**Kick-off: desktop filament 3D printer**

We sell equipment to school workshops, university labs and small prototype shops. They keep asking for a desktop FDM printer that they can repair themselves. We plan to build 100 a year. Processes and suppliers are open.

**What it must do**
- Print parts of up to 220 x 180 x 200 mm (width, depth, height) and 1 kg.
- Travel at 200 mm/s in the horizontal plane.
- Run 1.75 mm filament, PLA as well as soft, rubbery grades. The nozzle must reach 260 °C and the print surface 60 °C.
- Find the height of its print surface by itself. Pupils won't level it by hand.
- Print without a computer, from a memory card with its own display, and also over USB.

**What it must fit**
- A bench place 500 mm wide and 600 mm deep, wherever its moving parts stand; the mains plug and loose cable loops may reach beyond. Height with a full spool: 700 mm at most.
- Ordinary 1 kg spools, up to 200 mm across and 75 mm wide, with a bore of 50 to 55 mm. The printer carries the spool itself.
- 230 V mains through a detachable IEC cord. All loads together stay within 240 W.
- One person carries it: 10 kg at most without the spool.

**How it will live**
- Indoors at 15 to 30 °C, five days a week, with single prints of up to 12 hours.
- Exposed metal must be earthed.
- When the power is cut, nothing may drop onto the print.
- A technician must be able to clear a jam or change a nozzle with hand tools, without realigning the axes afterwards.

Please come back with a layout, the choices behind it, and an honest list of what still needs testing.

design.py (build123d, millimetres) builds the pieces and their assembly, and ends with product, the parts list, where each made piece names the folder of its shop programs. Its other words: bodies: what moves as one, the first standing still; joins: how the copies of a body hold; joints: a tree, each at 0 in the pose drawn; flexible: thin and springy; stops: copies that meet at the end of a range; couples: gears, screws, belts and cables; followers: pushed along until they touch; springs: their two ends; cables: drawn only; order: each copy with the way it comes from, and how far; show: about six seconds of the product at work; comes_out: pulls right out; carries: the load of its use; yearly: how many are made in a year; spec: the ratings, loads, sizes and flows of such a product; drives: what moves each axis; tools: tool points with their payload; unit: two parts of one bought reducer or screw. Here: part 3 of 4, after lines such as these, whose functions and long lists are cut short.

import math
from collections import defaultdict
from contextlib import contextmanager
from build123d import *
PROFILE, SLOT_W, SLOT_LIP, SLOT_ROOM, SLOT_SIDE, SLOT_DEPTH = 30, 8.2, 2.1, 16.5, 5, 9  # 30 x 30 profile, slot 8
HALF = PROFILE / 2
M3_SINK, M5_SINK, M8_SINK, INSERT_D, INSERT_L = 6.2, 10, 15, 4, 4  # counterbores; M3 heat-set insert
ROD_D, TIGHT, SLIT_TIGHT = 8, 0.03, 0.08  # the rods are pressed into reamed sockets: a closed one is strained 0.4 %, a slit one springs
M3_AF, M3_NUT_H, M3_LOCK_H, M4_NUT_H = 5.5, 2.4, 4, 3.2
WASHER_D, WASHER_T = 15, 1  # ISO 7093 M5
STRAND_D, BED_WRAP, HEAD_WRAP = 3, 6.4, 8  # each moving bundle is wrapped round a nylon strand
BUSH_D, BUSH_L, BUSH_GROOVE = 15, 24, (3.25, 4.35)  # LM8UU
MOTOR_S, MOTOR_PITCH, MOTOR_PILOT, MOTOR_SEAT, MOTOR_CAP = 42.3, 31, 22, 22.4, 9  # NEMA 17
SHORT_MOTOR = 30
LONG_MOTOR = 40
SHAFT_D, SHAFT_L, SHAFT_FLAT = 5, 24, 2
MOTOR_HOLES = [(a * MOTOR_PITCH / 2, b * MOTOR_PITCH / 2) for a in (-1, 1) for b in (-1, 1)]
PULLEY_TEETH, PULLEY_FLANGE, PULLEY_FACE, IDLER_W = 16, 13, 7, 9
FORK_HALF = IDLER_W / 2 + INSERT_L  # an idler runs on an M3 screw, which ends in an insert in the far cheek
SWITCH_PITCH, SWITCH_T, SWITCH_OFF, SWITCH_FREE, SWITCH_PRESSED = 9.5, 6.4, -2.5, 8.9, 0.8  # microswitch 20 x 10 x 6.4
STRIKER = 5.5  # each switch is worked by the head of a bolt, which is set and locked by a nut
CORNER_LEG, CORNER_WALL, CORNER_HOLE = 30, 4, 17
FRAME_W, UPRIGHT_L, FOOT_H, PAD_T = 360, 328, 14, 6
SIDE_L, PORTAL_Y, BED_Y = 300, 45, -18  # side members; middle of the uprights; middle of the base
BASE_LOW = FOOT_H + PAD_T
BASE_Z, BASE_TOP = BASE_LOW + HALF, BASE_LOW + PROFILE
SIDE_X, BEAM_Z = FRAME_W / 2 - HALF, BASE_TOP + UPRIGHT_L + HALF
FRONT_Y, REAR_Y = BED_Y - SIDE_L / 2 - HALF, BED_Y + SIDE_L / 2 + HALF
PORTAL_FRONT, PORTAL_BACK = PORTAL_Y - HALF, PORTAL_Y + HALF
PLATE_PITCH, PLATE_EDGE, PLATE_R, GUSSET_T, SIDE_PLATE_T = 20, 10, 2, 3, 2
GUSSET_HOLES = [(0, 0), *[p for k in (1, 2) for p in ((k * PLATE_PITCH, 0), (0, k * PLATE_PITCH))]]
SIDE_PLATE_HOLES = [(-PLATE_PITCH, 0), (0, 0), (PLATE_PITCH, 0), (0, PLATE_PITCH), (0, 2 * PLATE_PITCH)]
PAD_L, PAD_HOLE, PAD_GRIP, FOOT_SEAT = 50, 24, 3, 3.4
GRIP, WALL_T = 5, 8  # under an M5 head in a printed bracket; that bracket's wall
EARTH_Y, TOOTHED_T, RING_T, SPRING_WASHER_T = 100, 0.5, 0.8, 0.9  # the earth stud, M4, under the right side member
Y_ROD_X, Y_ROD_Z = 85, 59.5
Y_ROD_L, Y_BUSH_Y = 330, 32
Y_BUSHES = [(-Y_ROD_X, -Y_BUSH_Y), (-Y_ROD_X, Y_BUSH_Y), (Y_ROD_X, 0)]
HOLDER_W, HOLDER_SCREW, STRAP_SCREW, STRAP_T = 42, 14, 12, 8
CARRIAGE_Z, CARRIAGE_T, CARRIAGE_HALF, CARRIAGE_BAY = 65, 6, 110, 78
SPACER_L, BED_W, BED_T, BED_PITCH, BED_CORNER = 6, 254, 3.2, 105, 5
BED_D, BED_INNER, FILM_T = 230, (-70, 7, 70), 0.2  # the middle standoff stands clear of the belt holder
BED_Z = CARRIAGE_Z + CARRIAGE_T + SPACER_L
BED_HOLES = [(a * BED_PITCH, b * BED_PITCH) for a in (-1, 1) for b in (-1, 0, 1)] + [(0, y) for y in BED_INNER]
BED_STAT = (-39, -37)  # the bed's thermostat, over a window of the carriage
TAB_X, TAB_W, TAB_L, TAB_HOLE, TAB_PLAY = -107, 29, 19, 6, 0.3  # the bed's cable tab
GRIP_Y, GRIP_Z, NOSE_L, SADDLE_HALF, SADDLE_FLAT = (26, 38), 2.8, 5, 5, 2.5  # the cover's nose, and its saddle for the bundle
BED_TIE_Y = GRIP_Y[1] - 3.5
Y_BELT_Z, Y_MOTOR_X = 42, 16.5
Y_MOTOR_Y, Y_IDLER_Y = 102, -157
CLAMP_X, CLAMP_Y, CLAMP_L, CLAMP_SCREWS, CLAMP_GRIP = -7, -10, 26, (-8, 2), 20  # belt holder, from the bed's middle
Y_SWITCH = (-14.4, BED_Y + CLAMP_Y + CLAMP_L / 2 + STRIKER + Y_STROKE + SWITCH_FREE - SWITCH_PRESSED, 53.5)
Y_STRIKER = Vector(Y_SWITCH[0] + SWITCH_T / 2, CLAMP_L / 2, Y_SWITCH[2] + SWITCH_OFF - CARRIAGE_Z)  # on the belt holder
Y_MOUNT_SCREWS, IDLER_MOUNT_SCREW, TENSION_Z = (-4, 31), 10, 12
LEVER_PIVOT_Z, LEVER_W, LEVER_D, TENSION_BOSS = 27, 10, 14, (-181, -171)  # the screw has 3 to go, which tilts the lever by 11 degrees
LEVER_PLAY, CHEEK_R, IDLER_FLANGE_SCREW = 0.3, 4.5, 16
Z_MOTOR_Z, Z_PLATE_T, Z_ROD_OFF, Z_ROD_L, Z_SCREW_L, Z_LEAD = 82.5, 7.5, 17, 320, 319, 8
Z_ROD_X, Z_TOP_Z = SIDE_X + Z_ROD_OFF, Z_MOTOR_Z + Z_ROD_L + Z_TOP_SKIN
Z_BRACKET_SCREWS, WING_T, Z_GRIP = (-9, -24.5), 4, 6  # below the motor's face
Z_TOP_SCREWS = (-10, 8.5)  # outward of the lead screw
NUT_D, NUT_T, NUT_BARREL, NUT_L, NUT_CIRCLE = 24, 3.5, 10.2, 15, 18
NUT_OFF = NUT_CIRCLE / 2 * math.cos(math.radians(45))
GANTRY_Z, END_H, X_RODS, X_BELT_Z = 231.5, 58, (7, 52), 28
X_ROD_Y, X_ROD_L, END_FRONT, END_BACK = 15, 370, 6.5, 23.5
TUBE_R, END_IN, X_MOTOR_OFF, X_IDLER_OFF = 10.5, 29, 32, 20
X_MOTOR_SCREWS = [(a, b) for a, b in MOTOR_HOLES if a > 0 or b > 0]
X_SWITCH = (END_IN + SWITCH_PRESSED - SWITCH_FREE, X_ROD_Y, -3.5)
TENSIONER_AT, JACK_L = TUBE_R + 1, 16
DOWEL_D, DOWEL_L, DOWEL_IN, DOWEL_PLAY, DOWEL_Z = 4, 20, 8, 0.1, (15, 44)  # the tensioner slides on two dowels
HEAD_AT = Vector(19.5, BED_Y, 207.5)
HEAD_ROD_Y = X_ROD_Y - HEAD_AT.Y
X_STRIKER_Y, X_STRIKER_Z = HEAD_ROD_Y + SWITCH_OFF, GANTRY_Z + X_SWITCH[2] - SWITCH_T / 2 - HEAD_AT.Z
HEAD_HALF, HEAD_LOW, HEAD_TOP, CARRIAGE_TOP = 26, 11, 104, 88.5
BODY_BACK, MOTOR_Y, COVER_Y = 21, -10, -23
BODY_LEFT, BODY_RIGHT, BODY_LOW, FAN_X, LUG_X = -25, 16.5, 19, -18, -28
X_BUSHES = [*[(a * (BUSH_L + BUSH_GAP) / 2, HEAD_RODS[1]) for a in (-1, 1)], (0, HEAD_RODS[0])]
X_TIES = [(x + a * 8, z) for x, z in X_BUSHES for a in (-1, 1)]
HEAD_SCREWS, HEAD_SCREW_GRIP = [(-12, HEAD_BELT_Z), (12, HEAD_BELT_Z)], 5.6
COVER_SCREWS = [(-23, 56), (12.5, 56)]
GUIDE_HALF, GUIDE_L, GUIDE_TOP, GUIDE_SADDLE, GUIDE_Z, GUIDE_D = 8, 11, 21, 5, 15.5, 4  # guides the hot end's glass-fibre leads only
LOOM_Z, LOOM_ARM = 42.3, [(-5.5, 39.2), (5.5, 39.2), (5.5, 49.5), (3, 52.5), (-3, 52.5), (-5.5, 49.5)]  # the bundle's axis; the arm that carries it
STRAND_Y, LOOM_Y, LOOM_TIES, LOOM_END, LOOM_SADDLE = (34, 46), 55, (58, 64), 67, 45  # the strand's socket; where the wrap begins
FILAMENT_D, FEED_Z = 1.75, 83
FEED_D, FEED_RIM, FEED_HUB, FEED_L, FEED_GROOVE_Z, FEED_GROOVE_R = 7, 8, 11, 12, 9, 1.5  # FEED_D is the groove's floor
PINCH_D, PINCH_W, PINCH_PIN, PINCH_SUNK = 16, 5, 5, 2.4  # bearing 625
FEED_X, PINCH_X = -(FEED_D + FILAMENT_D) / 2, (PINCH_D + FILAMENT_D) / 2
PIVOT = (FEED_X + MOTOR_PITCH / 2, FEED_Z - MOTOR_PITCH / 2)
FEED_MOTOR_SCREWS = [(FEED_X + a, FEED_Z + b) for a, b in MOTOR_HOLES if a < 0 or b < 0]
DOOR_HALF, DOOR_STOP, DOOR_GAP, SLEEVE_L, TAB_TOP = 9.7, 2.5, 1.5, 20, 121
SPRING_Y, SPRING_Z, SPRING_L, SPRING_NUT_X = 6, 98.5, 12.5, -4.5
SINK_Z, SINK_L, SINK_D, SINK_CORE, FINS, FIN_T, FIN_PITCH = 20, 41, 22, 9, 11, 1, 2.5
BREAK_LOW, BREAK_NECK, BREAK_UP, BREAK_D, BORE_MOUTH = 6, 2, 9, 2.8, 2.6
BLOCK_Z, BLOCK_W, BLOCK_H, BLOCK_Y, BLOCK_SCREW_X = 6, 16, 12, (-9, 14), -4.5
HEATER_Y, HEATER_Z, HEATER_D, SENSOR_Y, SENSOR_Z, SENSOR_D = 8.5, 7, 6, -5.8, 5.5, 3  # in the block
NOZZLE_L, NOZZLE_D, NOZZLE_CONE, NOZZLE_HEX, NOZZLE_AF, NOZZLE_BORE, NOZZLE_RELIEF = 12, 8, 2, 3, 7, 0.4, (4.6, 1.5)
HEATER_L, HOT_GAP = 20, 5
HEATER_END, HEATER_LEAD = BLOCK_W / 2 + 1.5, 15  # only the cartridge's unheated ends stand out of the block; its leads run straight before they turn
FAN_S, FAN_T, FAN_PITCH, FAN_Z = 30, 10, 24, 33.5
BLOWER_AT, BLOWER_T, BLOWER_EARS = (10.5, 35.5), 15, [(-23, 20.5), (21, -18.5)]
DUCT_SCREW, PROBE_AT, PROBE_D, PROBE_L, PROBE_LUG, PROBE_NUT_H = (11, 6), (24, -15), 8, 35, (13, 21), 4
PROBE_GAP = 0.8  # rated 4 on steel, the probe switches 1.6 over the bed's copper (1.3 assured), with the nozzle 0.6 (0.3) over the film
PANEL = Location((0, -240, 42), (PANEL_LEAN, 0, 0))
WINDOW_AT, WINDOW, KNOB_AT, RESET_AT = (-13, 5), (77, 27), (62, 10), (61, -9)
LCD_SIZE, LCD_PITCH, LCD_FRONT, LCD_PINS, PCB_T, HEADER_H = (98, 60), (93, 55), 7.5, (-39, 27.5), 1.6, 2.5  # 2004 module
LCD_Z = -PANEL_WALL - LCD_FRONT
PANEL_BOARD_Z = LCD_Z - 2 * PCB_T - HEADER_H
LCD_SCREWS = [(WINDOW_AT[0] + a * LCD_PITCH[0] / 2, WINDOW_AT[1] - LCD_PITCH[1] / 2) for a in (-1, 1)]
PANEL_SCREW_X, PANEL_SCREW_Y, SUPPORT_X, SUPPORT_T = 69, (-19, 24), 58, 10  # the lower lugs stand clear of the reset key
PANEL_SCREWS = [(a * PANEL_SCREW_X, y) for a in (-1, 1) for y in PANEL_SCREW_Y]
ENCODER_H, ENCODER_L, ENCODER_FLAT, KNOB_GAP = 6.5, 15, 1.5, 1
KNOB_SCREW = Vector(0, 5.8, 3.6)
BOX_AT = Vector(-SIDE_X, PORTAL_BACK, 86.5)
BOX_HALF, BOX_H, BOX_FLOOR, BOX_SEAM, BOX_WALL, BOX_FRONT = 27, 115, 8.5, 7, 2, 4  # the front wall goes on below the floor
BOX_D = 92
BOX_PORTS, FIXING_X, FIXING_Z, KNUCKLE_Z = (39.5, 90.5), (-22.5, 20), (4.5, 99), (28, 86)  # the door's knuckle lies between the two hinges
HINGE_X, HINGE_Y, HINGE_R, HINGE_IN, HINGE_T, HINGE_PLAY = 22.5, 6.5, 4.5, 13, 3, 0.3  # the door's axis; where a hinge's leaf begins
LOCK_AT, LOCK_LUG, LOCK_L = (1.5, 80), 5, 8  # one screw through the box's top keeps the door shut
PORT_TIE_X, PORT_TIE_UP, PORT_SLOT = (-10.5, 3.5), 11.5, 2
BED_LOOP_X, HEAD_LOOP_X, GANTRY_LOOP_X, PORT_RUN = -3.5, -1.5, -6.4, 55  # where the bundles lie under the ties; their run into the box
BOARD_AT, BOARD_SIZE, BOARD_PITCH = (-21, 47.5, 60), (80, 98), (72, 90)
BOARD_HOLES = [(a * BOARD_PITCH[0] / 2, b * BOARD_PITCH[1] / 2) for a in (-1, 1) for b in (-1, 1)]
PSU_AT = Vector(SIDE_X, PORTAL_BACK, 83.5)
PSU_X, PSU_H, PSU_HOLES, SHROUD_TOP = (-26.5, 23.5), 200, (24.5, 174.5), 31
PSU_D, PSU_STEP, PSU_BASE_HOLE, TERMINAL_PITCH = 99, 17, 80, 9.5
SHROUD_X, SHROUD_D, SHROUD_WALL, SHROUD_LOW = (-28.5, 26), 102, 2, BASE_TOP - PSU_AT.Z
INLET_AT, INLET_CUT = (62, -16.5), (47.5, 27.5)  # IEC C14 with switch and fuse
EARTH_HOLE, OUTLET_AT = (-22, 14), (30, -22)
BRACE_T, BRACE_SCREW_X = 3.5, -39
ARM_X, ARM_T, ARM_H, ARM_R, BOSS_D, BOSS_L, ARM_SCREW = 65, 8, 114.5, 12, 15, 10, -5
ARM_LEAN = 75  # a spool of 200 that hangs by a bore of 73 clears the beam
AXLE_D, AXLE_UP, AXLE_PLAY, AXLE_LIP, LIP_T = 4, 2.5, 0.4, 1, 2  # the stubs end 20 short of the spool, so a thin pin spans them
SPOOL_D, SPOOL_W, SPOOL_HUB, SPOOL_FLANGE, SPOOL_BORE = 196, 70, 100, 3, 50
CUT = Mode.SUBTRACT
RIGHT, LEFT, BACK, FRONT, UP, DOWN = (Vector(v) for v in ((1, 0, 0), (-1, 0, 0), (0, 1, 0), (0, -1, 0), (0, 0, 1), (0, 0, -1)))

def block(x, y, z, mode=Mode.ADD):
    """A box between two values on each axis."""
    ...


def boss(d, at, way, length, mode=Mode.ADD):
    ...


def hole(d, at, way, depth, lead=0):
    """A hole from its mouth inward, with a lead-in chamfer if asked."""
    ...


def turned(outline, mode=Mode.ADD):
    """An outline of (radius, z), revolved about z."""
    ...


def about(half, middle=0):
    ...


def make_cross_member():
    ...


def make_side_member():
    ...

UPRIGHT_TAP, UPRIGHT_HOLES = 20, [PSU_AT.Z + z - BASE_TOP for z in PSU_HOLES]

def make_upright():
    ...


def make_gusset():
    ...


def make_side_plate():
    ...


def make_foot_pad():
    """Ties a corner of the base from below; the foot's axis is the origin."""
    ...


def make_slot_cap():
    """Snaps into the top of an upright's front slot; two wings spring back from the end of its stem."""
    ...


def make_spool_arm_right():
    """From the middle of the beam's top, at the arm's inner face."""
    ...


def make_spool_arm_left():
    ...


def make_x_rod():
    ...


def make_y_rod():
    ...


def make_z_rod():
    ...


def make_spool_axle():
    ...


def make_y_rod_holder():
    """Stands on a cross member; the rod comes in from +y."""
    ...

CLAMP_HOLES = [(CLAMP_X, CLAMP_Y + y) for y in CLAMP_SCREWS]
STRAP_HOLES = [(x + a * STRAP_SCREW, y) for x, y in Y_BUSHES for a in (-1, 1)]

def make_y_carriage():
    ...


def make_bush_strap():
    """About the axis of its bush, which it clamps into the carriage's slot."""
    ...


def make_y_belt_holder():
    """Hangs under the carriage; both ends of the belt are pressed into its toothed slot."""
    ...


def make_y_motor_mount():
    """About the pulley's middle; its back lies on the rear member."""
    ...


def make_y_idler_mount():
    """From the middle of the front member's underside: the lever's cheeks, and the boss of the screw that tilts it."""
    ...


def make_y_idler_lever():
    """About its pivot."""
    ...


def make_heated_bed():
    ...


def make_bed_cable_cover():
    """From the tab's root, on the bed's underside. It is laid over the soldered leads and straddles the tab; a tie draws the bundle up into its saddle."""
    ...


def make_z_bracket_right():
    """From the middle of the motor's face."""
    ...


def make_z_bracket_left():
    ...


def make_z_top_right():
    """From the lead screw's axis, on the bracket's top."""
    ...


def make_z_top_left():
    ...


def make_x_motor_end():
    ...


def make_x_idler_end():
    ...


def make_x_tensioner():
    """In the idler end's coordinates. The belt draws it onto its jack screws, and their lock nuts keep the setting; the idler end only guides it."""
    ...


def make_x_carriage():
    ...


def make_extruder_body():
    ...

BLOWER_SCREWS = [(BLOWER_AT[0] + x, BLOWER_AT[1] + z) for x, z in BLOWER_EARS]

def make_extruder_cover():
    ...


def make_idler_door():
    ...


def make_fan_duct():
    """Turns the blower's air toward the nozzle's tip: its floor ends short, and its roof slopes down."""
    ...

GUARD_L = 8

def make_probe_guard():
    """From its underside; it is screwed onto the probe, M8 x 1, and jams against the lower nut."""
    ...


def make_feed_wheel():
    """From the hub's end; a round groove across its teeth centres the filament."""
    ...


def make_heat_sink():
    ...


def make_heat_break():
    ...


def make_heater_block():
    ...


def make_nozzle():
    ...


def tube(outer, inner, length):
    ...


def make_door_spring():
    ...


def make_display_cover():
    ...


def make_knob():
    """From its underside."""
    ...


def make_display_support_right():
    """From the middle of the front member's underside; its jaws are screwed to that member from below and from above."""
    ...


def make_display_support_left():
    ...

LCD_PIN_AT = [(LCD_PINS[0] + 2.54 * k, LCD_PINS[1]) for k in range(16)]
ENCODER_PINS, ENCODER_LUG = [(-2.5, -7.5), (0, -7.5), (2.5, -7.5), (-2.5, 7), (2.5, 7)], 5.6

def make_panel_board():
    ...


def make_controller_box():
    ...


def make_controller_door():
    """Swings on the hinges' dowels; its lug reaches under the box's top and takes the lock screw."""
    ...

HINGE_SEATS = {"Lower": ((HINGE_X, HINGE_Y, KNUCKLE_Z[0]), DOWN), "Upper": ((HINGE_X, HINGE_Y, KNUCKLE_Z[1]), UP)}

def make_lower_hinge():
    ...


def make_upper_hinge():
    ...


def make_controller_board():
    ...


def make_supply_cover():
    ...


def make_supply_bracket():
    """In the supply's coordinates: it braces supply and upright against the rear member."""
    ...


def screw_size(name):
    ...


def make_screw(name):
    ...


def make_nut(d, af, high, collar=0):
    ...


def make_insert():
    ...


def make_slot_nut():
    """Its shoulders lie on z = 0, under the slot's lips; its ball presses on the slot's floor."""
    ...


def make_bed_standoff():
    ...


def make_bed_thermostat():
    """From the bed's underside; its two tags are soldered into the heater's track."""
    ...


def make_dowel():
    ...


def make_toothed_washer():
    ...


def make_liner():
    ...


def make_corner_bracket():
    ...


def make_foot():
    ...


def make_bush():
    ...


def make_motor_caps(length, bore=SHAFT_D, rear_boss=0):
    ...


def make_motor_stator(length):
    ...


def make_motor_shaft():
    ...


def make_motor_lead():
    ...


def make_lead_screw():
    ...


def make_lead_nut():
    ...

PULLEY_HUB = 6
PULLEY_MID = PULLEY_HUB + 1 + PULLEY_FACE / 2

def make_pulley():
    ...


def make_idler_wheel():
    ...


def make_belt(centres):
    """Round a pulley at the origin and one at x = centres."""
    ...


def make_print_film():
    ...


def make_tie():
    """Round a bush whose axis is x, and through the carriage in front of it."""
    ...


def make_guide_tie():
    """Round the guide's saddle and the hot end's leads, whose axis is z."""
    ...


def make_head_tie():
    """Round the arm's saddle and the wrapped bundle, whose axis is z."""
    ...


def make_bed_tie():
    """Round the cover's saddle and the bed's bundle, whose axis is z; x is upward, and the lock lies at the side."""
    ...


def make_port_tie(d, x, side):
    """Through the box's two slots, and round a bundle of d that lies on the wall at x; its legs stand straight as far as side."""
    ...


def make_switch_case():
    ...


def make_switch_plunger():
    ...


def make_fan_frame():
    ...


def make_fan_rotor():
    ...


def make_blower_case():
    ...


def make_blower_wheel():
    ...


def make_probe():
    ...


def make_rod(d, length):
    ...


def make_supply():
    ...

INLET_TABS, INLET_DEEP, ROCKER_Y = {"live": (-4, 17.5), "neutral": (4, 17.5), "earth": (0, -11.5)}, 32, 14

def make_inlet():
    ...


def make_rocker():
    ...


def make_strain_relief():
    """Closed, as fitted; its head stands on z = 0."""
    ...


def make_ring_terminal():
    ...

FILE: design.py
def make_lcd_board():
    with BuildPart() as board:
        block(about(LCD_SIZE[0] / 2), about(LCD_SIZE[1] / 2), (-PCB_T, 0))
        with GridLocations(*LCD_PITCH, 2, 2):
            Hole(1.5)
        with Locations(*LCD_PIN_AT):
            Hole(0.5)
    return board.part


def make_lcd_screen():
    with BuildPart() as screen:
        block(about(48.4), about(19.75), (0, LCD_FRONT - 0.1))
        block(about(38.5), about(12.6), (LCD_FRONT - 0.5, LCD_FRONT), CUT)
    return screen.part


def make_header():
    with BuildPart() as header:
        block((LCD_PIN_AT[0][0] - 1.27, LCD_PIN_AT[-1][0] + 1.27), about(1.27, LCD_PINS[1]), (0, HEADER_H))
        with Locations(*[(x, y, HEADER_H / 2) for x, y in LCD_PIN_AT]):
            Box(0.64, 0.64, HEADER_H + 2 * PCB_T + 2)
    return header.part


def make_encoder_body():
    with BuildPart() as body:
        block(about(6), about(6.6), (-ENCODER_H, 0))
        boss(7, (0, 0, 0), UP, 5)
        for x, y in ENCODER_PINS:
            block(about(0.4, x), (y * 0.8, y * 1.025), (-ENCODER_H + 1, -ENCODER_H + 1.5))
            block(about(0.4, x), about(0.18, y), (-ENCODER_H - 3.2, -ENCODER_H + 1.5))
        for a in (-1, 1):
            block(about(0.3, a * ENCODER_LUG), about(1), (-ENCODER_H - 3, -ENCODER_H))
        hole(5.1, (0, 0, 5), DOWN, 8)
    return body.part


def make_encoder_shaft():
    with BuildPart() as shaft:
        turned([(0, -2.4), (2.5, -2.4), (2.5, 5.6), (3, 5.6), (3, ENCODER_L - 0.5), (2.5, ENCODER_L), (0, ENCODER_L)])
        block(about(3), (ENCODER_FLAT, 3), (ENCODER_L - 7, ENCODER_L), CUT)
    return shaft.part


def make_spool_hub():
    w, r = SPOOL_W / 2 - SPOOL_FLANGE, SPOOL_HUB / 2
    with BuildPart() as hub:
        half = [(r, w - 4.5), (r + 0.6, w - 2.2), (r + 2, w - 0.6), (r + 4, w), (r - 2, w)]
        turned(half + [(x, -z) for x, z in half[::-1]])
        turned([(SPOOL_BORE / 2, -w), (SPOOL_BORE / 2 + 2, -w), (SPOOL_BORE / 2 + 2, -1), (r, -1), (r, 1), (SPOOL_BORE / 2 + 2, 1), (SPOOL_BORE / 2 + 2, w), (SPOOL_BORE / 2, w)])
        way = Vector(-math.cos(math.radians(60)), math.sin(math.radians(60)), 0)
        hole(4, way * (r + 2) + UP * (w - 4), -way, 6)  # takes the filament's end
    return hub.part


def make_spool_flange():
    with BuildPart() as flange:
        turned([(SPOOL_BORE / 2, 0), (SPOOL_D / 2 - 0.5, 0), (SPOOL_D / 2, 0.5), (SPOOL_D / 2, SPOOL_FLANGE - 0.5), (SPOOL_D / 2 - 0.5, SPOOL_FLANGE), (SPOOL_D / 2 - 4, SPOOL_FLANGE),
                (SPOOL_D / 2 - 4, 2), (SPOOL_BORE / 2 + 3, 2), (SPOOL_BORE / 2 + 3, SPOOL_FLANGE), (SPOOL_BORE / 2, SPOOL_FLANGE)])
    return flange.part


# ================================================================ where everything goes, in the order of assembly
places, bodies, joins, order = defaultdict(list), defaultdict(list, frame=[]), [], []
open_steps, groups = [order], {}


def seat(at, way, x=None):
    """A place whose z points along way."""
    return Location(Plane(at, z_dir=way) if x is None else Plane(at, x_dir=x, z_dir=way))


def copy(piece, place, body="frame"):
    places[piece].append(place)
    bodies[body].append(name := f"{piece}-{len(places[piece])}")
    return name


def step(names, way=None, travel=30, **how):
    open_steps[-1].append({"put": list(names), **({"from": list(way), "travel": travel} if way else {}), **how})


def fit(piece, place, way=None, travel=30, body="frame", **how):
    step([name := copy(piece, place, body)], way, travel, **how)
    return name


@contextmanager
def group(name, way=None, travel=30, **how):
    """What is built aside, then put in as one."""
    open_steps.append(groups.setdefault(name, []))
    yield
    steps = open_steps.pop()
    open_steps[-1].append({"group": name, "steps": steps})
    step(["@" + name], way, travel, **how)


def screws(size, points, way, body="frame", travel=None):
    step(names := [copy("Screw " + size, seat(p, way), body) for p in points], way, travel or screw_size(size)[2] + 15)
    return names


def inserts(host, points, way, body="frame"):
    step(names := [copy("Insert", seat(p, way), body) for p in points], way, 20)
    joins.extend([name, host, "press"] for name in names)


members = {}


def member(name, piece, place, way=None, travel=30, middle=0):
    """An extrusion; its slot nuts are slid to a gauge before it is put, and their sprung balls keep them there."""
    along, nuts = Plane(place).z_dir, []
    with group(name, way, travel):
        fit(piece, place)
        open_steps[-1].append({"put": nuts, "from": list(along), "travel": FRAME_W + 10})
    members[name] = along, place.position + along * middle, nuts


def bolt(name, points, way, grip, kind="ISO7380", washer=False):
    """M5 screws into slot nuts of that extrusion, 5.5 to 7.5 deep; the points lie on its face.
    On a printed piece they get 0.7 N m, or 2 N m over a large washer, so that it bears 15 MPa at most."""
    along, middle, nuts = members[name]
    points = [Vector(p) for p in points]
    nuts += [copy("Slot nut", seat(p - way * SLOT_LIP, way, along * math.copysign(1, along.dot(middle - p)))) for p in points]
    if washer:
        step([copy("Large washer", seat(p + way * grip, way)) for p in points], way, 15)
        grip += WASHER_T
    return screws(f"{kind} M5x{2 * math.ceil((grip + 5.5) / 2)}", [p + way * grip for p in points], way)


def corner(at, first, second, way, travel=40):
    """A cast bracket between two faces, each given as (extrusion, its outward normal)."""
    fit("Corner bracket", seat(at, first[1], second[1]), way, travel)
    for (name, normal), (_, along) in ((first, second), (second, first)):
        bolt(name, [Vector(at) + along * CORNER_HOLE], normal, CORNER_WALL)


def motor(name, place, body, rotor, shaft="Motor shaft"):
    step([copy(name + " caps", place, body), copy(name + " stator", place, body), turning := copy(shaft, place, rotor)])
    return turning


def pulley(place, way, body):
    """One set screw bears on the flat, the other on the round; both get thread glue."""
    fit("Pulley", place, way, body=body)
    screws("ISO4026 M3x4", [(place * Pos(0, SHAFT_FLAT + 4, PULLEY_HUB / 2)).position], UP, body)
    screws("ISO4026 M3x3", [(place * Pos(SHAFT_D / 2 + 3, 0, PULLEY_HUB / 2)).position], Plane(place).x_dir, body)


def idler(place, way, host, body, wheel):
    axis = Plane(place).z_dir
    inserts(host, [place.position - axis * FORK_HALF], -axis, body)
    step([copy("Idler wheel", place, wheel), copy("Idler race", place * Pos(0, 0, -IDLER_W / 2), body)], way)
    screws("ISO7380 M3x16", [place.position + axis * FORK_HALF], axis, body)


def switch(place, body, plunger):
    out = Plane(place).z_dir
    step([copy("Switch", place, body), copy("Switch plunger", place, plunger)], out, 12)
    screws("TAPPING 2.2x13", [(place * Pos(a * SWITCH_PITCH / 2, 0, SWITCH_T)).position for a in (-1, 1)], out, body)


def striker(host, at, way, body):
    inserts(host, [at], way, body)
    fit("Nut M3", seat(at, way, UP.cross(way)), way, body=body)
    fit("Screw ISO4017 M3x8", seat(at + way * (STRIKER - 2), way, UP.cross(way)), way, body=body)


SIDES, ENDS = (("left", -1), ("right", 1)), (("front", FRONT_Y, 1), ("rear", REAR_Y, -1))

# the base
for side, s in SIDES:
    member(side + " side", "Side member", seat((s * SIDE_X, BED_Y, BASE_Z), BACK, RIGHT), UP if s > 0 else None, 40)
for end, y, e in ENDS:
    member(end, "Cross member", seat((0, y, BASE_Z), RIGHT, BACK), FRONT * e)
for (side, s), (end, y, e) in ((a, b) for a in SIDES for b in ENDS):
    corner((s * (SIDE_X - HALF), y + e * HALF, BASE_Z), (side + " side", LEFT * s), (end, BACK * e), UP)
    foot = Vector(s * SIDE_X, y, BASE_LOW)
    fit("Foot pad", seat(foot, UP, LEFT * s if s * e < 0 else BACK * e), DOWN)
    bolt(end, [foot + LEFT * s * PAD_HOLE], DOWN, PAD_GRIP, washer=True)
    bolt(side + " side", [foot + BACK * e * PAD_HOLE], DOWN, PAD_GRIP, washer=True)
    fit("Foot", Pos(foot + DOWN * PAD_T), DOWN)
    bolt(end, [foot], DOWN, PAD_T + FOOT_SEAT)

# the portal
for side, s in SIDES:
    member(side + " upright", "Upright", Pos(s * SIDE_X, PORTAL_Y, BASE_TOP), UP, middle=UPRIGHT_L / 2)
    screws("ISO7380 M8x35", [(s * SIDE_X, PORTAL_Y, BASE_LOW + SLOT_DEPTH)], DOWN)
    joins.append([fit("Slot cap", Pos(s * SIDE_X, PORTAL_FRONT, BEAM_Z - HALF), FRONT, 15), f"Upright-{len(places['Upright'])}", "snap"])
    plate = seat((s * FRAME_W / 2, PORTAL_Y, BASE_Z), RIGHT * s, BACK * s)
    fit("Side plate", plate, RIGHT * s)
    for name, holes in ((" side", SIDE_PLATE_HOLES[:3]), (" upright", SIDE_PLATE_HOLES[3:])):
        bolt(side + name, [(plate * Pos(*p)).position for p in holes], RIGHT * s, SIDE_PLATE_T)
corner((-SIDE_X, PORTAL_BACK, BASE_TOP), ("left side", UP), ("left upright", BACK), BACK, 120)
member("beam", "Cross member", seat((0, PORTAL_Y, BEAM_Z), RIGHT, BACK), UP)
for side, s in SIDES:
    corner((s * (SIDE_X - HALF), PORTAL_Y, BEAM_Z - HALF), ("beam", DOWN), (side + " upright", LEFT * s), FRONT)
    plate = seat((s * SIDE_X, PORTAL_BACK, BEAM_Z), BACK, RIGHT if s < 0 else DOWN)
    fit("Gusset", plate, BACK)
    holes = [(plate * Pos(*p)).position for p in GUSSET_HOLES]
    bolt("beam", [p for p in holes if p.Z > BEAM_Z - 1], BACK, GUSSET_T)
    bolt(side + " upright", [p for p in holes if p.Z < BEAM_Z - 1], BACK, GUSSET_T)

# the supply
INLET = seat(PSU_AT + (SHROUD_X[1], *INLET_AT), RIGHT, DOWN)
EARTH = Vector(SIDE_X, EARTH_Y, BASE_LOW + SLOT_DEPTH)
on_stud = lambda below: seat(EARTH + DOWN * below, DOWN, RIGHT)
RING_AT = TOOTHED_T + M4_NUT_H
screws("ISO4762 M4x25", [(SIDE_X, EARTH_Y, BASE_TOP - SLOT_DEPTH)], UP)  # the earth stud; its first nut draws a toothed washer into bare metal
fit("Toothed washer", on_stud(0), DOWN)
fit("Nut M4", on_stud(TOOTHED_T), DOWN)
with group("supply", BACK, 130):  # wired on the bench; the leads are long enough for the cover to lie 45 lower meanwhile
    fit("Supply", Pos(PSU_AT))
    with group("supply cover", DOWN, 45):
        fit("Supply cover", Pos(PSU_AT))
        step([copy("Inlet", INLET), copy("Inlet rocker", INLET * Pos(0, ROCKER_Y, 2), "rocker")], RIGHT, 45)
        joins.append(["Inlet-1", "Supply cover-1", "snap"])
    screws("ISO7380 M4x8", [PSU_AT + (0, SHROUD_D, PSU_HOLES[0])], BACK)
    joins.append([fit("Strain relief", seat(PSU_AT + (SHROUD_X[0], *OUTLET_AT), LEFT, BACK), LEFT), "Supply cover-1", "snap"])
screws("ISO4762 M4x25", [(SIDE_X, PORTAL_FRONT + SLOT_DEPTH, BASE_TOP + z) for z in UPRIGHT_HOLES], FRONT)
fit("Earth ring", on_stud(RING_AT), DOWN)
fit("Spring washer", on_stud(RING_AT + RING_T), DOWN)
fit("Nut M4", on_stud(RING_AT + RING_T + SPRING_WASHER_T), DOWN)
fit("Supply bracket", Pos(PSU_AT), BACK, 50)
screws("ISO7380 M4x10", [PSU_AT + (SHROUD_X[0] - BRACE_T, PSU_BASE_HOLE, PSU_HOLES[0])], LEFT)
bolt("rear", [(SIDE_X + BRACE_SCREW_X, REAR_Y + HALF, BASE_Z)], BACK, GRIP)

# the controller
BOARD = seat(BOX_AT + BOARD_AT, RIGHT, BACK)
LOCK = BOX_AT + (*LOCK_AT, BOX_H)
with group("controller box", BACK, 110):
    fit("Controller box", Pos(BOX_AT))
    inserts("Controller box-1", [(BOARD * Pos(*p)).position for p in BOARD_HOLES], RIGHT)
    inserts("Controller box-1", [BOX_AT + (FIXING_X[1], HINGE_T, z) for z in FIXING_Z], FRONT)
bolt("left upright", [BOX_AT + UP * z for z in BOX_PORTS], BACK, BOX_FRONT)
fit("Controller board", BOARD, RIGHT, 60)
screws("ISO4762 M3x6", [(BOARD * Pos(*p, PCB_T)).position for p in BOARD_HOLES], RIGHT, travel=55)
for piece, z in zip(("Lower port tie", "Upper port tie"), BOX_PORTS):
    joins.append([fit(piece, Pos(BOX_AT + (0, BOX_D, z + PORT_TIE_UP)), in_place="tied"), "Controller box-1", "tie"])
with group("controller door", RIGHT, 40):
    fit("Controller door", Pos(BOX_AT), body="box door")
    inserts("Controller door-1", [LOCK + DOWN * BOX_WALL], UP, "box door")
    for name, (at, way) in HINGE_SEATS.items():
        with group(name.lower() + " hinge", way):
            leaf = fit(name + " hinge", Pos(BOX_AT))
            joins.append([fit("Dowel", seat(BOX_AT + at + way * DOWEL_IN, -way), -way), leaf, "press"])
screws("ISO7380 M3x8", [BOX_AT + (FIXING_X[1], 0, z) for z in FIXING_Z], FRONT)
screws(f"ISO7380 M3x{LOCK_L}", [LOCK], UP, "door lock")

# the Z motors
for side, s in SIDES:
    face = Vector(s * SIDE_X, 0, Z_MOTOR_Z)
    with group(side + " Z motor", FRONT, 70):
        motor("Z motor", Pos(face), "frame", side + " screw", "Lead screw")
        fit(f"Z bracket {side}", Pos(face), UP, Z_SCREW_L + 40)
        screws("ISO7380 M3x10", [face + (x, y, Z_GRIP) for x, y in MOTOR_HOLES], UP)
    bolt(side + " upright", [face + (-s * HALF, PORTAL_Y, z) for z in Z_BRACKET_SCREWS], LEFT * s, WING_T, washer=True)

# the Y axis
Y_MOTOR = seat((Y_MOTOR_X, Y_MOTOR_Y, Y_BELT_Z), LEFT, FRONT)
fit("Y motor mount", Pos(0, Y_MOTOR_Y, Y_BELT_Z), UP, 50)
bolt("rear", [(x, REAR_Y - HALF, BASE_Z) for x in Y_MOUNT_SCREWS], FRONT, GRIP)
switch(seat(Y_SWITCH, RIGHT, UP), "frame", "y plunger")
with group("Y motor", RIGHT, 40):
    motor("Y motor", Y_MOTOR, "frame", "y rotor", "Y motor shaft")
    pulley(seat((PULLEY_MID, Y_MOTOR_Y, Y_BELT_Z), LEFT, FRONT), LEFT, "y rotor")
screws("ISO4762 M3x12", [(Y_MOTOR * Pos(x, y, WALL_T)).position for x, y in MOTOR_HOLES], LEFT, travel=50)
with group("Y idler", DOWN, 50):
    fit("Y idler mount", Pos(0, FRONT_Y, BASE_LOW))
    inserts("Y idler mount-1", [(0, TENSION_BOSS[1], TENSION_Z)], BACK)
    fit("Nut M3", seat((0, TENSION_BOSS[1], TENSION_Z), BACK, RIGHT), BACK)  # locks the tension screw
    with group("Y lever", BACK):
        fit("Y idler lever", Pos(0, Y_IDLER_Y, LEVER_PIVOT_Z))
        idler(seat((0, Y_IDLER_Y, Y_BELT_Z), RIGHT, BACK), UP, "Y idler lever-1", "frame", "y idler")
    screws("ISO4762 M3x25", [(LEVER_W, Y_IDLER_Y, LEVER_PIVOT_Z)], RIGHT)
    fit("Lock nut M3", seat((-LEVER_W, Y_IDLER_Y, LEVER_PIVOT_Z), LEFT), LEFT)
    screws("ISO4762 M3x20", [(0, Y_IDLER_Y - LEVER_D / 2 - 20, TENSION_Z)], FRONT)
bolt("front", [(a * IDLER_MOUNT_SCREW, FRONT_Y, BASE_LOW) for a in (-1, 1)], DOWN, GRIP)
bolt("front", [(a * IDLER_FLANGE_SCREW, FRONT_Y + HALF, BASE_Z) for a in (-1, 1)], BACK, GRIP)
BED = Vector(0, BED_Y, 0)
TAB = BED + (TAB_X, BED_D / 2, BED_Z)
with group("Y carriage", UP, 40):
    fit("Y carriage", Pos(BED + UP * CARRIAGE_Z), body="bed")
    with group("heated bed", UP):
        fit("Heated bed", Pos(BED + UP * BED_Z), body="bed")
        step(standoffs := [copy("Bed standoff", Pos(BED + (x, y, BED_Z - SPACER_L)), "bed") for x, y in BED_HOLES], DOWN)
        joins += [[standoff, "Heated bed-1", "solder"] for standoff in standoffs]
        joins.append([fit("Bed thermostat", Pos(BED + (*BED_STAT, BED_Z)), DOWN, body="bed"), "Heated bed-1", "solder"])
        joins.append([fit("Print film", Pos(BED + UP * (BED_Z + BED_T)), UP, body="bed"), "Heated bed-1", "glue"])
        with group("bed cable cover", UP):  # once the leads are soldered
            fit("Bed cable cover", Pos(TAB), body="bed")
            inserts("Bed cable cover-1", [TAB + (0, TAB_HOLE, BED_T + INSERT_L)], UP, "bed")
        screws("ISO7380 M3x8", [TAB + (0, TAB_HOLE, 0)], DOWN, "bed")
        joins.append([fit("Bed tie", seat(TAB + (0, BED_TIE_Y, GRIP_Z), BACK, UP), body="bed", in_place="tied"), "Bed cable cover-1", "tie"])
    screws("ISO10642 M3x10", [BED + (x, y, CARRIAGE_Z) for x, y in BED_HOLES], DOWN, "bed")
    step(bushes := [copy("Bush", seat(BED + (x, y - BUSH_L / 2, Y_ROD_Z), BACK), "bed") for x, y in Y_BUSHES], DOWN)
    step(straps := [copy("Bush strap", Pos(BED + (x, y, Y_ROD_Z)), "bed") for x, y in Y_BUSHES], DOWN)
    joins += [[bush, strap, "clamp"] for bush, strap in zip(bushes, straps)]
    screws("ISO4762 M3x14", [BED + (x, y, CARRIAGE_Z - STRAP_T) for x, y in STRAP_HOLES], DOWN, "bed")
    with group("Y belt holder", DOWN):
        fit("Y belt holder", Pos(BED + (0, CLAMP_Y, CARRIAGE_Z)), body="bed")
        striker("Y belt holder-1", BED + (0, CLAMP_Y, CARRIAGE_Z) + Y_STRIKER, BACK, "bed")
    screws("ISO4762 M3x25", [BED + (x, y, CARRIAGE_Z - CLAMP_GRIP) for x, y in CLAMP_HOLES], DOWN, "bed")
    step(rods := [copy("Y rod", seat((s * Y_ROD_X, BED_Y, Y_ROD_Z), BACK)) for _, s in SIDES], FRONT, Y_ROD_L)
    for end, y, e in ENDS:
        step(holders := [copy("Y rod holder", seat((s * Y_ROD_X, y, BASE_TOP), UP, RIGHT * e)) for _, s in SIDES], FRONT * e)
        joins += [[rod, holder, "press"] for rod, holder in zip(rods, holders)]
for end, y, e in ENDS:
    bolt(end, [(s * Y_ROD_X + a * HOLDER_SCREW, y, BASE_TOP) for _, s in SIDES for a in (-1, 1)], UP, GRIP)
fit("Y belt", seat((0, Y_IDLER_Y, Y_BELT_Z), RIGHT, BACK), in_place="threaded")

# the gantry
END = {s: Vector(s * Z_ROD_X, 0, GANTRY_Z) for s in (-1, 1)}
X_MOTOR = seat(END[-1] + (-X_MOTOR_OFF, END_BACK, X_BELT_Z), FRONT, RIGHT)
X_IDLER = END[1] + (X_IDLER_OFF, X_ROD_Y, X_BELT_Z)
nut_screws = lambda s, z: [Vector(s * (SIDE_X - a * NUT_OFF), -a * NUT_OFF, GANTRY_Z + END_H + z) for a in (-1, 1)]


def bushed_end(piece, s):
    name = fit(piece, Pos(END[s]), body="gantry")
    for way, z in ((DOWN, 0), (UP, END_H - BUSH_L)):
        joins.append([fit("Bush", Pos(END[s] + UP * z), way, body="gantry"), name, "snap"])
    inserts(name, nut_screws(s, 0), UP, "gantry")


with group("gantry", UP, 200):
    bushed_end("X motor end", -1)
    switch(seat(END[-1] + X_SWITCH, DOWN, BACK), "gantry", "x plunger")
    step(rods := [copy("X rod", seat((0, X_ROD_Y, GANTRY_Z + z), RIGHT), "gantry") for z in X_RODS], RIGHT, 50)
    for x, z in X_BUSHES:
        fit("Bush", seat(HEAD_AT + (x - BUSH_L / 2, HEAD_ROD_Y, z), RIGHT), RIGHT, 220, "head")
    with group("X idler end", RIGHT, 50):
        bushed_end("X idler end", 1)
    joins += [[rod, f"X {end} end-1", "press"] for rod in rods for end in ("motor", "idler")]
    with group("X motor", BACK, 40):
        motor("X motor", X_MOTOR, "gantry", "x rotor")
        open_steps[-1][-1]["put"].append(copy("X motor lead", X_MOTOR * seat((0, -MOTOR_S / 2, 4 - LONG_MOTOR), FRONT), "gantry"))
        pulley(seat((X_MOTOR.position.X, X_ROD_Y - PULLEY_MID, X_MOTOR.position.Z), BACK, LEFT), FRONT, "x rotor")
    screws("ISO4762 M3x16", [(X_MOTOR * Pos(x, y, 12)).position for x, y in X_MOTOR_SCREWS], FRONT, "gantry")
    with group("X tensioner", RIGHT):
        fit("X tensioner", Pos(END[1]), body="gantry")
        step(nuts := [copy("Lock nut M3", seat(END[1] + (TENSIONER_AT + M3_LOCK_H, X_ROD_Y, z), LEFT, BACK), "gantry") for z in X_RODS], LEFT)
        step(dowels := [copy("Dowel", seat(END[1] + (TENSIONER_AT + DOWEL_IN, X_ROD_Y, z), LEFT), "gantry") for z in DOWEL_Z], LEFT)
        joins += [[name, "X tensioner-1", "press"] for name in nuts + dowels]
        idler(seat(X_IDLER, BACK, LEFT), LEFT, "X tensioner-1", "gantry", "x idler")
        screws(f"ISO4762 M3x{JACK_L}", [(X_ROD_L / 2 + JACK_L, X_ROD_Y, GANTRY_Z + z) for z in X_RODS], RIGHT, "gantry")
for side, s in SIDES:
    fit("Lead nut", Pos(s * SIDE_X, 0, GANTRY_Z + END_H), UP, 140, "gantry")
    screws("ISO7380 M3x8", nut_screws(s, NUT_T), UP, "gantry")
    rod = fit("Z rod", Pos(s * Z_ROD_X, 0, Z_MOTOR_Z + Z_ROD_L / 2), UP, Z_ROD_L + 20)
    top = fit(f"Z top {side}", Pos(s * SIDE_X, 0, Z_TOP_Z), UP)
    bolt("beam", [(s * (SIDE_X + x), PORTAL_FRONT, BEAM_Z) for x in Z_TOP_SCREWS], FRONT, GRIP, "ISO4762")
    joins += [[rod, top, "press"], [rod, f"Z bracket {side}-1", "press"]]

# the head
HEAD = Pos(HEAD_AT)
on_head = lambda points, y: [HEAD_AT + (x, y, z) for x, z in points]
FEED_MOTOR, FAN = seat(HEAD_AT + (FEED_X, MOTOR_Y, FEED_Z), BACK, LEFT), seat(HEAD_AT + (FAN_X, 0, FAN_Z), LEFT, FRONT)
BLOWER, PINCH = seat(on_head([BLOWER_AT], COVER_Y)[0], FRONT, RIGHT), seat(HEAD_AT + (PINCH_X, -PINCH_W / 2, FEED_Z), BACK)
PROBE, HOT = HEAD_AT + (*PROBE_AT, 0), HEAD_AT + UP * BLOCK_Z
with group("X carriage", FRONT, 40):
    fit("X carriage", HEAD, body="head")
    striker("X carriage-1", HEAD_AT + (STRIKER - HEAD_HALF, X_STRIKER_Y, X_STRIKER_Z), LEFT, "head")
for x, z in X_TIES:
    joins.append([fit("Tie", HEAD * Pos(x, HEAD_ROD_Y, z), body="head", in_place="tied"), "X carriage-1", "tie"])
with group("extruder", FRONT, 40):
    fit("Extruder body", HEAD, body="head")
    inserts("Extruder body-1", on_head(HEAD_SCREWS, BODY_BACK), BACK, "head")
    inserts("Extruder body-1", on_head(COVER_SCREWS, 0), FRONT, "head")
    step([copy("Nut M3", seat(HEAD_AT + (SPRING_NUT_X, a * SPRING_Y, SPRING_Z), LEFT, UP), "head") for a in (-1, 1)], UP)
    with group("hot end", FRONT, 40):
        fit("Heater block", Pos(HOT), body="head")
        fit("Nozzle", HEAD, DOWN, body="head")
        fit("Heat break", HEAD * Pos(0, 0, NOZZLE_L), UP, body="head")
        fit("Heat sink", HEAD * Pos(0, 0, SINK_Z), UP, body="head")
        fit("Liner", HEAD * Pos(0, 0, SINK_Z + BREAK_UP), UP, 50, "head")
        fit("Heater", seat(HOT + (HEATER_END, HEATER_Y, HEATER_Z), LEFT), LEFT, body="head")
        fit("Thermistor", seat(HOT + (7, SENSOR_Y, SENSOR_Z), LEFT), LEFT, body="head")
        screws("ISO4026 M3x4", [HOT + (BLOCK_SCREW_X, y, 0) for y in (HEATER_Y, SENSOR_Y)], DOWN, "head")
    fit("Door sleeve", seat(on_head([PIVOT], MOTOR_Y)[0], BACK), FRONT, body="head")
    fit("Idler door", HEAD, FRONT, 40, "door")
    with group("feed motor", FRONT, 40):
        motor("Feed motor", FEED_MOTOR, "head", "feed rotor")
        fit("Feed wheel", seat(HEAD_AT + (FEED_X, FEED_GROOVE_Z, FEED_Z), FRONT, RIGHT), BACK, body="feed rotor")
        screws("ISO4026 M3x3", [HEAD_AT + (FEED_X, FEED_GROOVE_Z - FEED_L / 4, FEED_Z + SHAFT_FLAT + 3)], UP, "feed rotor")
    screws("ISO4762 M3x30", on_head(FEED_MOTOR_SCREWS, BODY_BACK - 5), BACK, "head")
    with group("pinch roller", RIGHT):
        step([copy("Pinch inner ring", PINCH, "door"), copy("Pinch outer ring", PINCH, "pinch roller")])
        fit("Pinch sleeve", PINCH, BACK, body="door")
    screws("TAPPING 2.9x16", [HEAD_AT + (PINCH_X, DOOR_HALF - PINCH_SUNK, FEED_Z)], BACK, "door")
    springs = [HEAD_AT + (BODY_RIGHT, a * SPRING_Y, SPRING_Z) for a in (-1, 1)]
    step([copy("Door spring", seat(p, RIGHT), "head") for p in springs], RIGHT)
    step([copy("Washer M3", seat(p + RIGHT * SPRING_L, RIGHT), "head") for p in springs], RIGHT)
    screws("ISO4762 M3x40", [p + RIGHT * (SPRING_L + 0.5) for p in springs], RIGHT, "head")
    with group("extruder cover", FRONT):
        fit("Extruder cover", HEAD, body="head")
        inserts("Extruder cover-1", on_head(BLOWER_SCREWS, COVER_Y), FRONT, "head")
        fit("Probe", Pos(PROBE + UP * PROBE_GAP), UP, 65, "head")
        fit("Probe nut", seat(PROBE + UP * PROBE_LUG[1], UP, BACK), UP, 45, "head")
        fit("Probe nut", seat(PROBE + UP * PROBE_LUG[0], DOWN, BACK), DOWN, body="head")
        fit("Probe guard", Pos(PROBE + UP * (PROBE_LUG[0] - PROBE_NUT_H - GUARD_L)), DOWN, body="head")
    screws("ISO4762 M3x25", on_head(COVER_SCREWS, COVER_Y + 3.2), FRONT, "head")
    joins.append(["Heat sink-1", "Extruder body-1", "clamp"])
    step([copy("Sink fan", FAN, "head"), copy("Sink fan rotor", FAN, "fan rotor")], LEFT)
    screws("TAPPING 2.9x16", [(FAN * Pos(a * FAN_PITCH / 2, b * FAN_PITCH / 2, FAN_T)).position for a in (-1, 1) for b in (-1, 1)], LEFT, "head")
    fit("Fan duct", HEAD, FRONT, 40, "head")
    screws("TAPPING 2.9x13", on_head([DUCT_SCREW], COVER_Y - 6), FRONT, "head")
    step([copy("Blower", BLOWER, "head"), copy("Blower wheel", BLOWER, "blower wheel")], FRONT)
    screws("ISO4762 M3x20", on_head(BLOWER_SCREWS, COVER_Y - BLOWER_T), FRONT, "head")
screws("ISO4762 M3x10", on_head(HEAD_SCREWS, BODY_BACK + HEAD_SCREW_GRIP), BACK, "head")
fit("X belt", seat((X_MOTOR.position.X, X_ROD_Y, X_MOTOR.position.Z), FRONT, RIGHT), body="gantry", in_place="threaded")
for piece, y, z in [("Guide tie", HEAD_ROD_Y + GUIDE_L - GUIDE_SADDLE / 2, GUIDE_Z), *[("Head tie", y, LOOM_Z) for y in LOOM_TIES]]:
    joins.append([fit(piece, seat(HEAD_AT + (0, y, z), FRONT, RIGHT), body="head", in_place="tied"), "X carriage-1", "tie"])
FILAMENT_L = HEAD_TOP - SINK_Z
fit("Filament", HEAD * Pos(0, 0, SINK_Z), UP, 120, "feed")

# the display
OUT = Plane(PANEL).z_dir
on_panel = lambda points, z: [(PANEL * Pos(x, y, z)).position for x, y in points]
ENCODER, KNOB = (PANEL * Pos(*KNOB_AT, z) for z in (PANEL_BOARD_Z + PCB_T + ENCODER_H, KNOB_GAP))
with group("display", FRONT, 60):
    fit("Panel board", PANEL * Pos(0, 0, PANEL_BOARD_Z))
    fit("LCD header", PANEL * Pos(*WINDOW_AT, PANEL_BOARD_Z + PCB_T), OUT)
    step([copy("LCD spacer", seat(p, OUT)) for p in on_panel(LCD_SCREWS, PANEL_BOARD_Z + PCB_T)], OUT)
    step([copy(piece, PANEL * Pos(*WINDOW_AT, LCD_Z)) for piece in ("LCD board", "LCD screen")], OUT)
    screws("ISO4762 M2.5x8", on_panel(LCD_SCREWS, LCD_Z), OUT)
    step([copy("Nut M2.5", seat(p, -OUT)) for p in on_panel(LCD_SCREWS, PANEL_BOARD_Z)], -OUT)
    step([copy("Encoder", ENCODER), copy("Encoder shaft", ENCODER, "knob")], OUT)
    joins += [["LCD header-1", "Panel board-1", "solder"], ["LCD header-1", "LCD board-1", "solder"], ["Encoder-1", "Panel board-1", "solder"]]
    fit("Display cover", PANEL, OUT)
    step([copy(f"Display support {side}", Pos(0, FRONT_Y, BASE_LOW)) for side, _ in SIDES], -OUT)
    screws("TAPPING 2.9x16", on_panel(PANEL_SCREWS, PANEL_BOARD_Z - GRIP), -OUT)
    with group("knob", OUT):
        fit("Knob", KNOB, body="knob")
        inserts("Knob-1", [(KNOB * Pos(KNOB_SCREW)).position], Plane(PANEL).y_dir, "knob")
    screws("ISO4026 M3x4", [(KNOB * Pos(0, ENCODER_FLAT + 4, KNOB_SCREW.Z)).position], Plane(PANEL).y_dir, "knob")
for z, way in ((BASE_LOW, DOWN), (BASE_TOP, UP)):
    bolt("front", [(s * SUPPORT_X, FRONT_Y, z) for _, s in SIDES], way, GRIP)

# the spool
AXLE = Vector(0, PORTAL_Y + ARM_LEAN, BEAM_Z + HALF + ARM_H + AXLE_UP)
SPOOL = seat(AXLE + DOWN * (SPOOL_BORE - AXLE_D) / 2, RIGHT, BACK)


def spool_arm(side, s, way):
    fit(f"Spool arm {side}", Pos(s * ARM_X, PORTAL_Y, BEAM_Z + HALF), way)
    bolt("beam", [(s * (ARM_X + ARM_SCREW), PORTAL_Y, BEAM_Z + HALF)], UP, GRIP)


spool_arm("left", -1, UP)
fit("Spool axle", seat(AXLE, RIGHT), RIGHT)
step([copy("Spool hub", SPOOL), *[copy("Spool flange", seat(SPOOL.position + way * (SPOOL_W / 2 - SPOOL_FLANGE), way)) for way in (LEFT, RIGHT)]], RIGHT, 120)
spool_arm("right", 1, RIGHT)
joins += [["Spool hub-1", "Spool axle-1", "rests"], *[["Spool axle-1", f"Spool arm {side}-1", "rests"] for side, _ in SIDES]]


def copies(piece, part):
    return [place * part for place in places[piece]]


if __name__ == "__main__":
    assembly = Compound(children=[
        *copies("Side member", make_side_member()),  # Side member
        *copies("Cross member", make_cross_member()),  # Cross member
        *copies("Corner bracket", make_corner_bracket()),  # Corner bracket
        *copies("Slot nut", make_slot_nut()),  # Slot nut
        *copies("Large washer", tube(WASHER_D, 5.3, WASHER_T)),  # Large washer
        *copies("Foot pad", make_foot_pad()),  # Foot pad
        *copies("Foot", make_foot()),  # Foot
        *copies("Upright", make_upright()),  # Upright
        *copies("Slot cap", make_slot_cap()),  # Slot cap
        *copies("Side plate", make_side_plate()),  # Side plate
        *copies("Gusset", make_gusset()),  # Gusset
        *copies("Toothed washer", make_toothed_washer()),  # Toothed washer
        *copies("Nut M4", make_nut(4, 7, M4_NUT_H)),  # Nut M4
        *copies("Earth ring", make_ring_terminal()),  # Earth ring
        *copies("Spring washer", tube(7.6, 4.1, SPRING_WASHER_T)),  # Spring washer
        *copies("Supply cover", make_supply_cover()),  # Supply cover
        *copies("Inlet", make_inlet()),  # Inlet
        *copies("Inlet rocker", make_rocker()),  # Inlet rocker
        *copies("Strain relief", make_strain_relief()),  # Strain relief
        *copies("Supply", make_supply()),  # Supply
        *copies("Supply bracket", make_supply_bracket()),  # Supply bracket
        *copies("Z motor caps", make_motor_caps(SHORT_MOTOR, ROD_D, 2)),  # Z motor caps
        *copies("Z motor stator", make_motor_stator(SHORT_MOTOR)),  # Z motor stator
        *copies("Lead screw", make_lead_screw()),  # Lead screw
        *copies("Z bracket left", make_z_bracket_left()),  # Z bracket left
        *copies("Z bracket right", make_z_bracket_right()),  # Z bracket right
        *copies("Y motor mount", make_y_motor_mount()),  # Y motor mount
        *copies("Switch", make_switch_case()),  # Switch
        *copies("Switch plunger", make_switch_plunger()),  # Switch plunger
        *copies("Y motor caps", make_motor_caps(SHORT_MOTOR)),  # Y motor caps
        *copies("Y motor stator", make_motor_stator(SHORT_MOTOR)),  # Y motor stator
        *copies("Y motor shaft", make_motor_shaft()),  # Y motor shaft
        *copies("Pulley", make_pulley()),  # Pulley
        *copies("Y idler mount", make_y_idler_mount()),  # Y idler mount
        *copies("Insert", make_insert()),  # Insert
        *copies("Nut M3", make_nut(3, M3_AF, M3_NUT_H)),  # Nut M3
        *copies("Y idler lever", make_y_idler_lever()),  # Y idler lever
        *copies("Idler wheel", make_idler_wheel()),  # Idler wheel
        *copies("Idler race", tube(5, 3.04, IDLER_W)),  # Idler race
        *copies("Lock nut M3", make_nut(3, M3_AF, M3_NUT_H, M3_LOCK_H - M3_NUT_H)),  # Lock nut M3
        *copies("Y carriage", make_y_carriage()),  # Y carriage
        *copies("Bush", make_bush()),  # Bush
        *copies("Bush strap", make_bush_strap()),  # Bush strap
        *copies("Y belt holder", make_y_belt_holder()),  # Y belt holder
        *copies("Y rod", make_y_rod()),  # Y rod
        *copies("Y rod holder", make_y_rod_holder()),  # Y rod holder
        *copies("Y belt", make_belt(Y_MOTOR_Y - Y_IDLER_Y)),  # Y belt
        *copies("Bed standoff", make_bed_standoff()),  # Bed standoff
        *copies("Bed thermostat", make_bed_thermostat()),  # Bed thermostat
        *copies("Heated bed", make_heated_bed()),  # Heated bed
        *copies("Bed cable cover", make_bed_cable_cover()),  # Bed cable cover

        *copies("Bed tie", make_bed_tie()),  # Bed tie
        *copies("Print film", make_print_film()),  # Print film
        *copies("Controller box", make_controller_box()),  # Controller box
        *copies("Controller board", make_controller_board()),  # Controller board
        *copies("Lower port tie", make_port_tie(BED_WRAP, BED_LOOP_X, 1.5)),  # Lower port tie
        *copies("Upper port tie", make_port_tie(HEAD_WRAP, HEAD_LOOP_X, 5)),  # Upper port tie
        *copies("Controller door", make_controller_door()),  # Controller door
        *copies("Lower hinge", make_lower_hinge()),  # Lower hinge
        *copies("Upper hinge", make_upper_hinge()),  # Upper hinge
        *copies("X motor end", make_x_motor_end()),  # X motor end
        *copies("X rod", make_x_rod()),  # X rod
        *copies("X idler end", make_x_idler_end()),  # X idler end
        *copies("X motor caps", make_motor_caps(LONG_MOTOR)),  # X motor caps
        *copies("X motor stator", make_motor_stator(LONG_MOTOR)),  # X motor stator
        *copies("Motor shaft", make_motor_shaft()),  # Motor shaft
        *copies("X motor lead", make_motor_lead()),  # X motor lead
        *copies("X tensioner", make_x_tensioner()),  # X tensioner
        *copies("Dowel", make_dowel()),  # Dowel
        *copies("Lead nut", make_lead_nut()),  # Lead nut
        *copies("Z rod", make_z_rod()),  # Z rod
        *copies("Z top left", make_z_top_left()),  # Z top left
        *copies("Z top right", make_z_top_right()),  # Z top right
        *copies("X carriage", make_x_carriage()),  # X carriage
        *copies("Tie", make_tie()),  # Tie
        *copies("Extruder body", make_extruder_body()),  # Extruder body
        *copies("Heater block", make_heater_block()),  # Heater block
        *copies("Nozzle", make_nozzle()),  # Nozzle
        *copies("Heat break", make_heat_break()),  # Heat break
        *copies("Heat sink", make_heat_sink()),  # Heat sink
        *copies("Liner", make_liner()),  # Liner
        *copies("Heater", make_rod(HEATER_D, HEATER_L)),  # Heater
        *copies("Thermistor", make_rod(SENSOR_D, 15)),  # Thermistor
        *copies("Door sleeve", tube(6, 3.2, SLEEVE_L)),  # Door sleeve
        *copies("Idler door", make_idler_door()),  # Idler door
        *copies("Feed motor caps", make_motor_caps(LONG_MOTOR)),  # Feed motor caps
        *copies("Feed motor stator", make_motor_stator(LONG_MOTOR)),  # Feed motor stator
        *copies("Feed wheel", make_feed_wheel()),  # Feed wheel
        *copies("Pinch inner ring", tube(8.5, PINCH_PIN, PINCH_W)),  # Pinch inner ring
        *copies("Pinch outer ring", tube(PINCH_D, 8.6, PINCH_W)),  # Pinch outer ring
        *copies("Pinch sleeve", tube(PINCH_PIN, 3, PINCH_W)),  # Pinch sleeve
        *copies("Door spring", make_door_spring()),  # Door spring
        *copies("Washer M3", tube(7, 3.2, 0.5)),  # Washer M3
        *copies("Extruder cover", make_extruder_cover()),  # Extruder cover
        *copies("Probe", make_probe()),  # Probe
        *copies("Probe nut", make_nut(PROBE_D, 13, PROBE_NUT_H)),  # Probe nut
        *copies("Probe guard", make_probe_guard()),  # Probe guard
        *copies("Sink fan", make_fan_frame()),  # Sink fan
        *copies("Sink fan rotor", make_fan_rotor()),  # Sink fan rotor
        *copies("Fan duct", make_fan_duct()),  # Fan duct
        *copies("Blower", make_blower_case()),  # Blower
        *copies("Blower wheel", make_blower_wheel()),  # Blower wheel
        *copies("X belt", make_belt(2 * Z_ROD_X + X_MOTOR_OFF + X_IDLER_OFF)),  # X belt
        *copies("Guide tie", make_guide_tie()),  # Guide tie
        *copies("Head tie", make_head_tie()),  # Head tie
        *copies("Filament", make_rod(FILAMENT_D, FILAMENT_L)),  # Filament
        *copies("Panel board", make_panel_board()),  # Panel board
        *copies("LCD header", make_header()),  # LCD header
        *copies("LCD spacer", tube(5, 2.7, HEADER_H)),  # LCD spacer
        *copies("LCD board", make_lcd_board()),  # LCD board
        *copies("LCD screen", make_lcd_screen()),  # LCD screen
        *copies("Nut M2.5", make_nut(2.5, 5, 2)),  # Nut M2.5
        *copies("Encoder", make_encoder_body()),  # Encoder
        *copies("Encoder shaft", make_encoder_shaft()),  # Encoder shaft
        *copies("Display cover", make_display_cover()),  # Display cover
        *copies("Display support left", make_display_support_left()),  # Display support left
        *copies("Display support right", make_display_support_right()),  # Display support right
        *copies("Knob", make_knob()),  # Knob
        *copies("Spool arm left", make_spool_arm_left()),  # Spool arm left
        *copies("Spool arm right", make_spool_arm_right()),  # Spool arm right
        *copies("Spool hub", make_spool_hub()),  # Spool hub
        *copies("Spool flange", make_spool_flange()),  # Spool flange
        *copies("Spool axle", make_spool_axle()),  # Spool axle
        *copies("Screw ISO10642 M3x10", make_screw("ISO10642 M3x10")),  # Screw ISO10642 M3x10
        *copies("Screw ISO4017 M3x8", make_screw("ISO4017 M3x8")),  # Screw ISO4017 M3x8
        *copies("Screw ISO4026 M3x3", make_screw("ISO4026 M3x3")),  # Screw ISO4026 M3x3
        *copies("Screw ISO4026 M3x4", make_screw("ISO4026 M3x4")),  # Screw ISO4026 M3x4
        *copies("Screw ISO4762 M2.5x8", make_screw("ISO4762 M2.5x8")),  # Screw ISO4762 M2.5x8
        *copies("Screw ISO4762 M3x10", make_screw("ISO4762 M3x10")),  # Screw ISO4762 M3x10
        *copies("Screw ISO4762 M3x12", make_screw("ISO4762 M3x12")),  # Screw ISO4762 M3x12
        *copies("Screw ISO4762 M3x14", make_screw("ISO4762 M3x14")),  # Screw ISO4762 M3x14
        *copies("Screw ISO4762 M3x16", make_screw("ISO4762 M3x16")),  # Screw ISO4762 M3x16
        *copies("Screw ISO4762 M3x20", make_screw("ISO4762 M3x20")),  # Screw ISO4762 M3x20
        *copies("Screw ISO4762 M3x25", make_screw("ISO4762 M3x25")),  # Screw ISO4762 M3x25
        *copies("Screw ISO4762 M3x30", make_screw("ISO4762 M3x30")),  # Screw ISO4762 M3x30
        *copies("Screw ISO4762 M3x40", make_screw("ISO4762 M3x40")),  # Screw ISO4762 M3x40
        *copies("Screw ISO4762 M3x6", make_screw("ISO4762 M3x6")),  # Screw ISO4762 M3x6
        *copies("Screw ISO4762 M4x25", make_screw("ISO4762 M4x25")),  # Screw ISO4762 M4x25
        *copies("Screw ISO4762 M5x12", make_screw("ISO4762 M5x12")),  # Screw ISO4762 M5x12
        *copies("Screw ISO7380 M3x10", make_screw("ISO7380 M3x10")),  # Screw ISO7380 M3x10
        *copies("Screw ISO7380 M3x16", make_screw("ISO7380 M3x16")),  # Screw ISO7380 M3x16
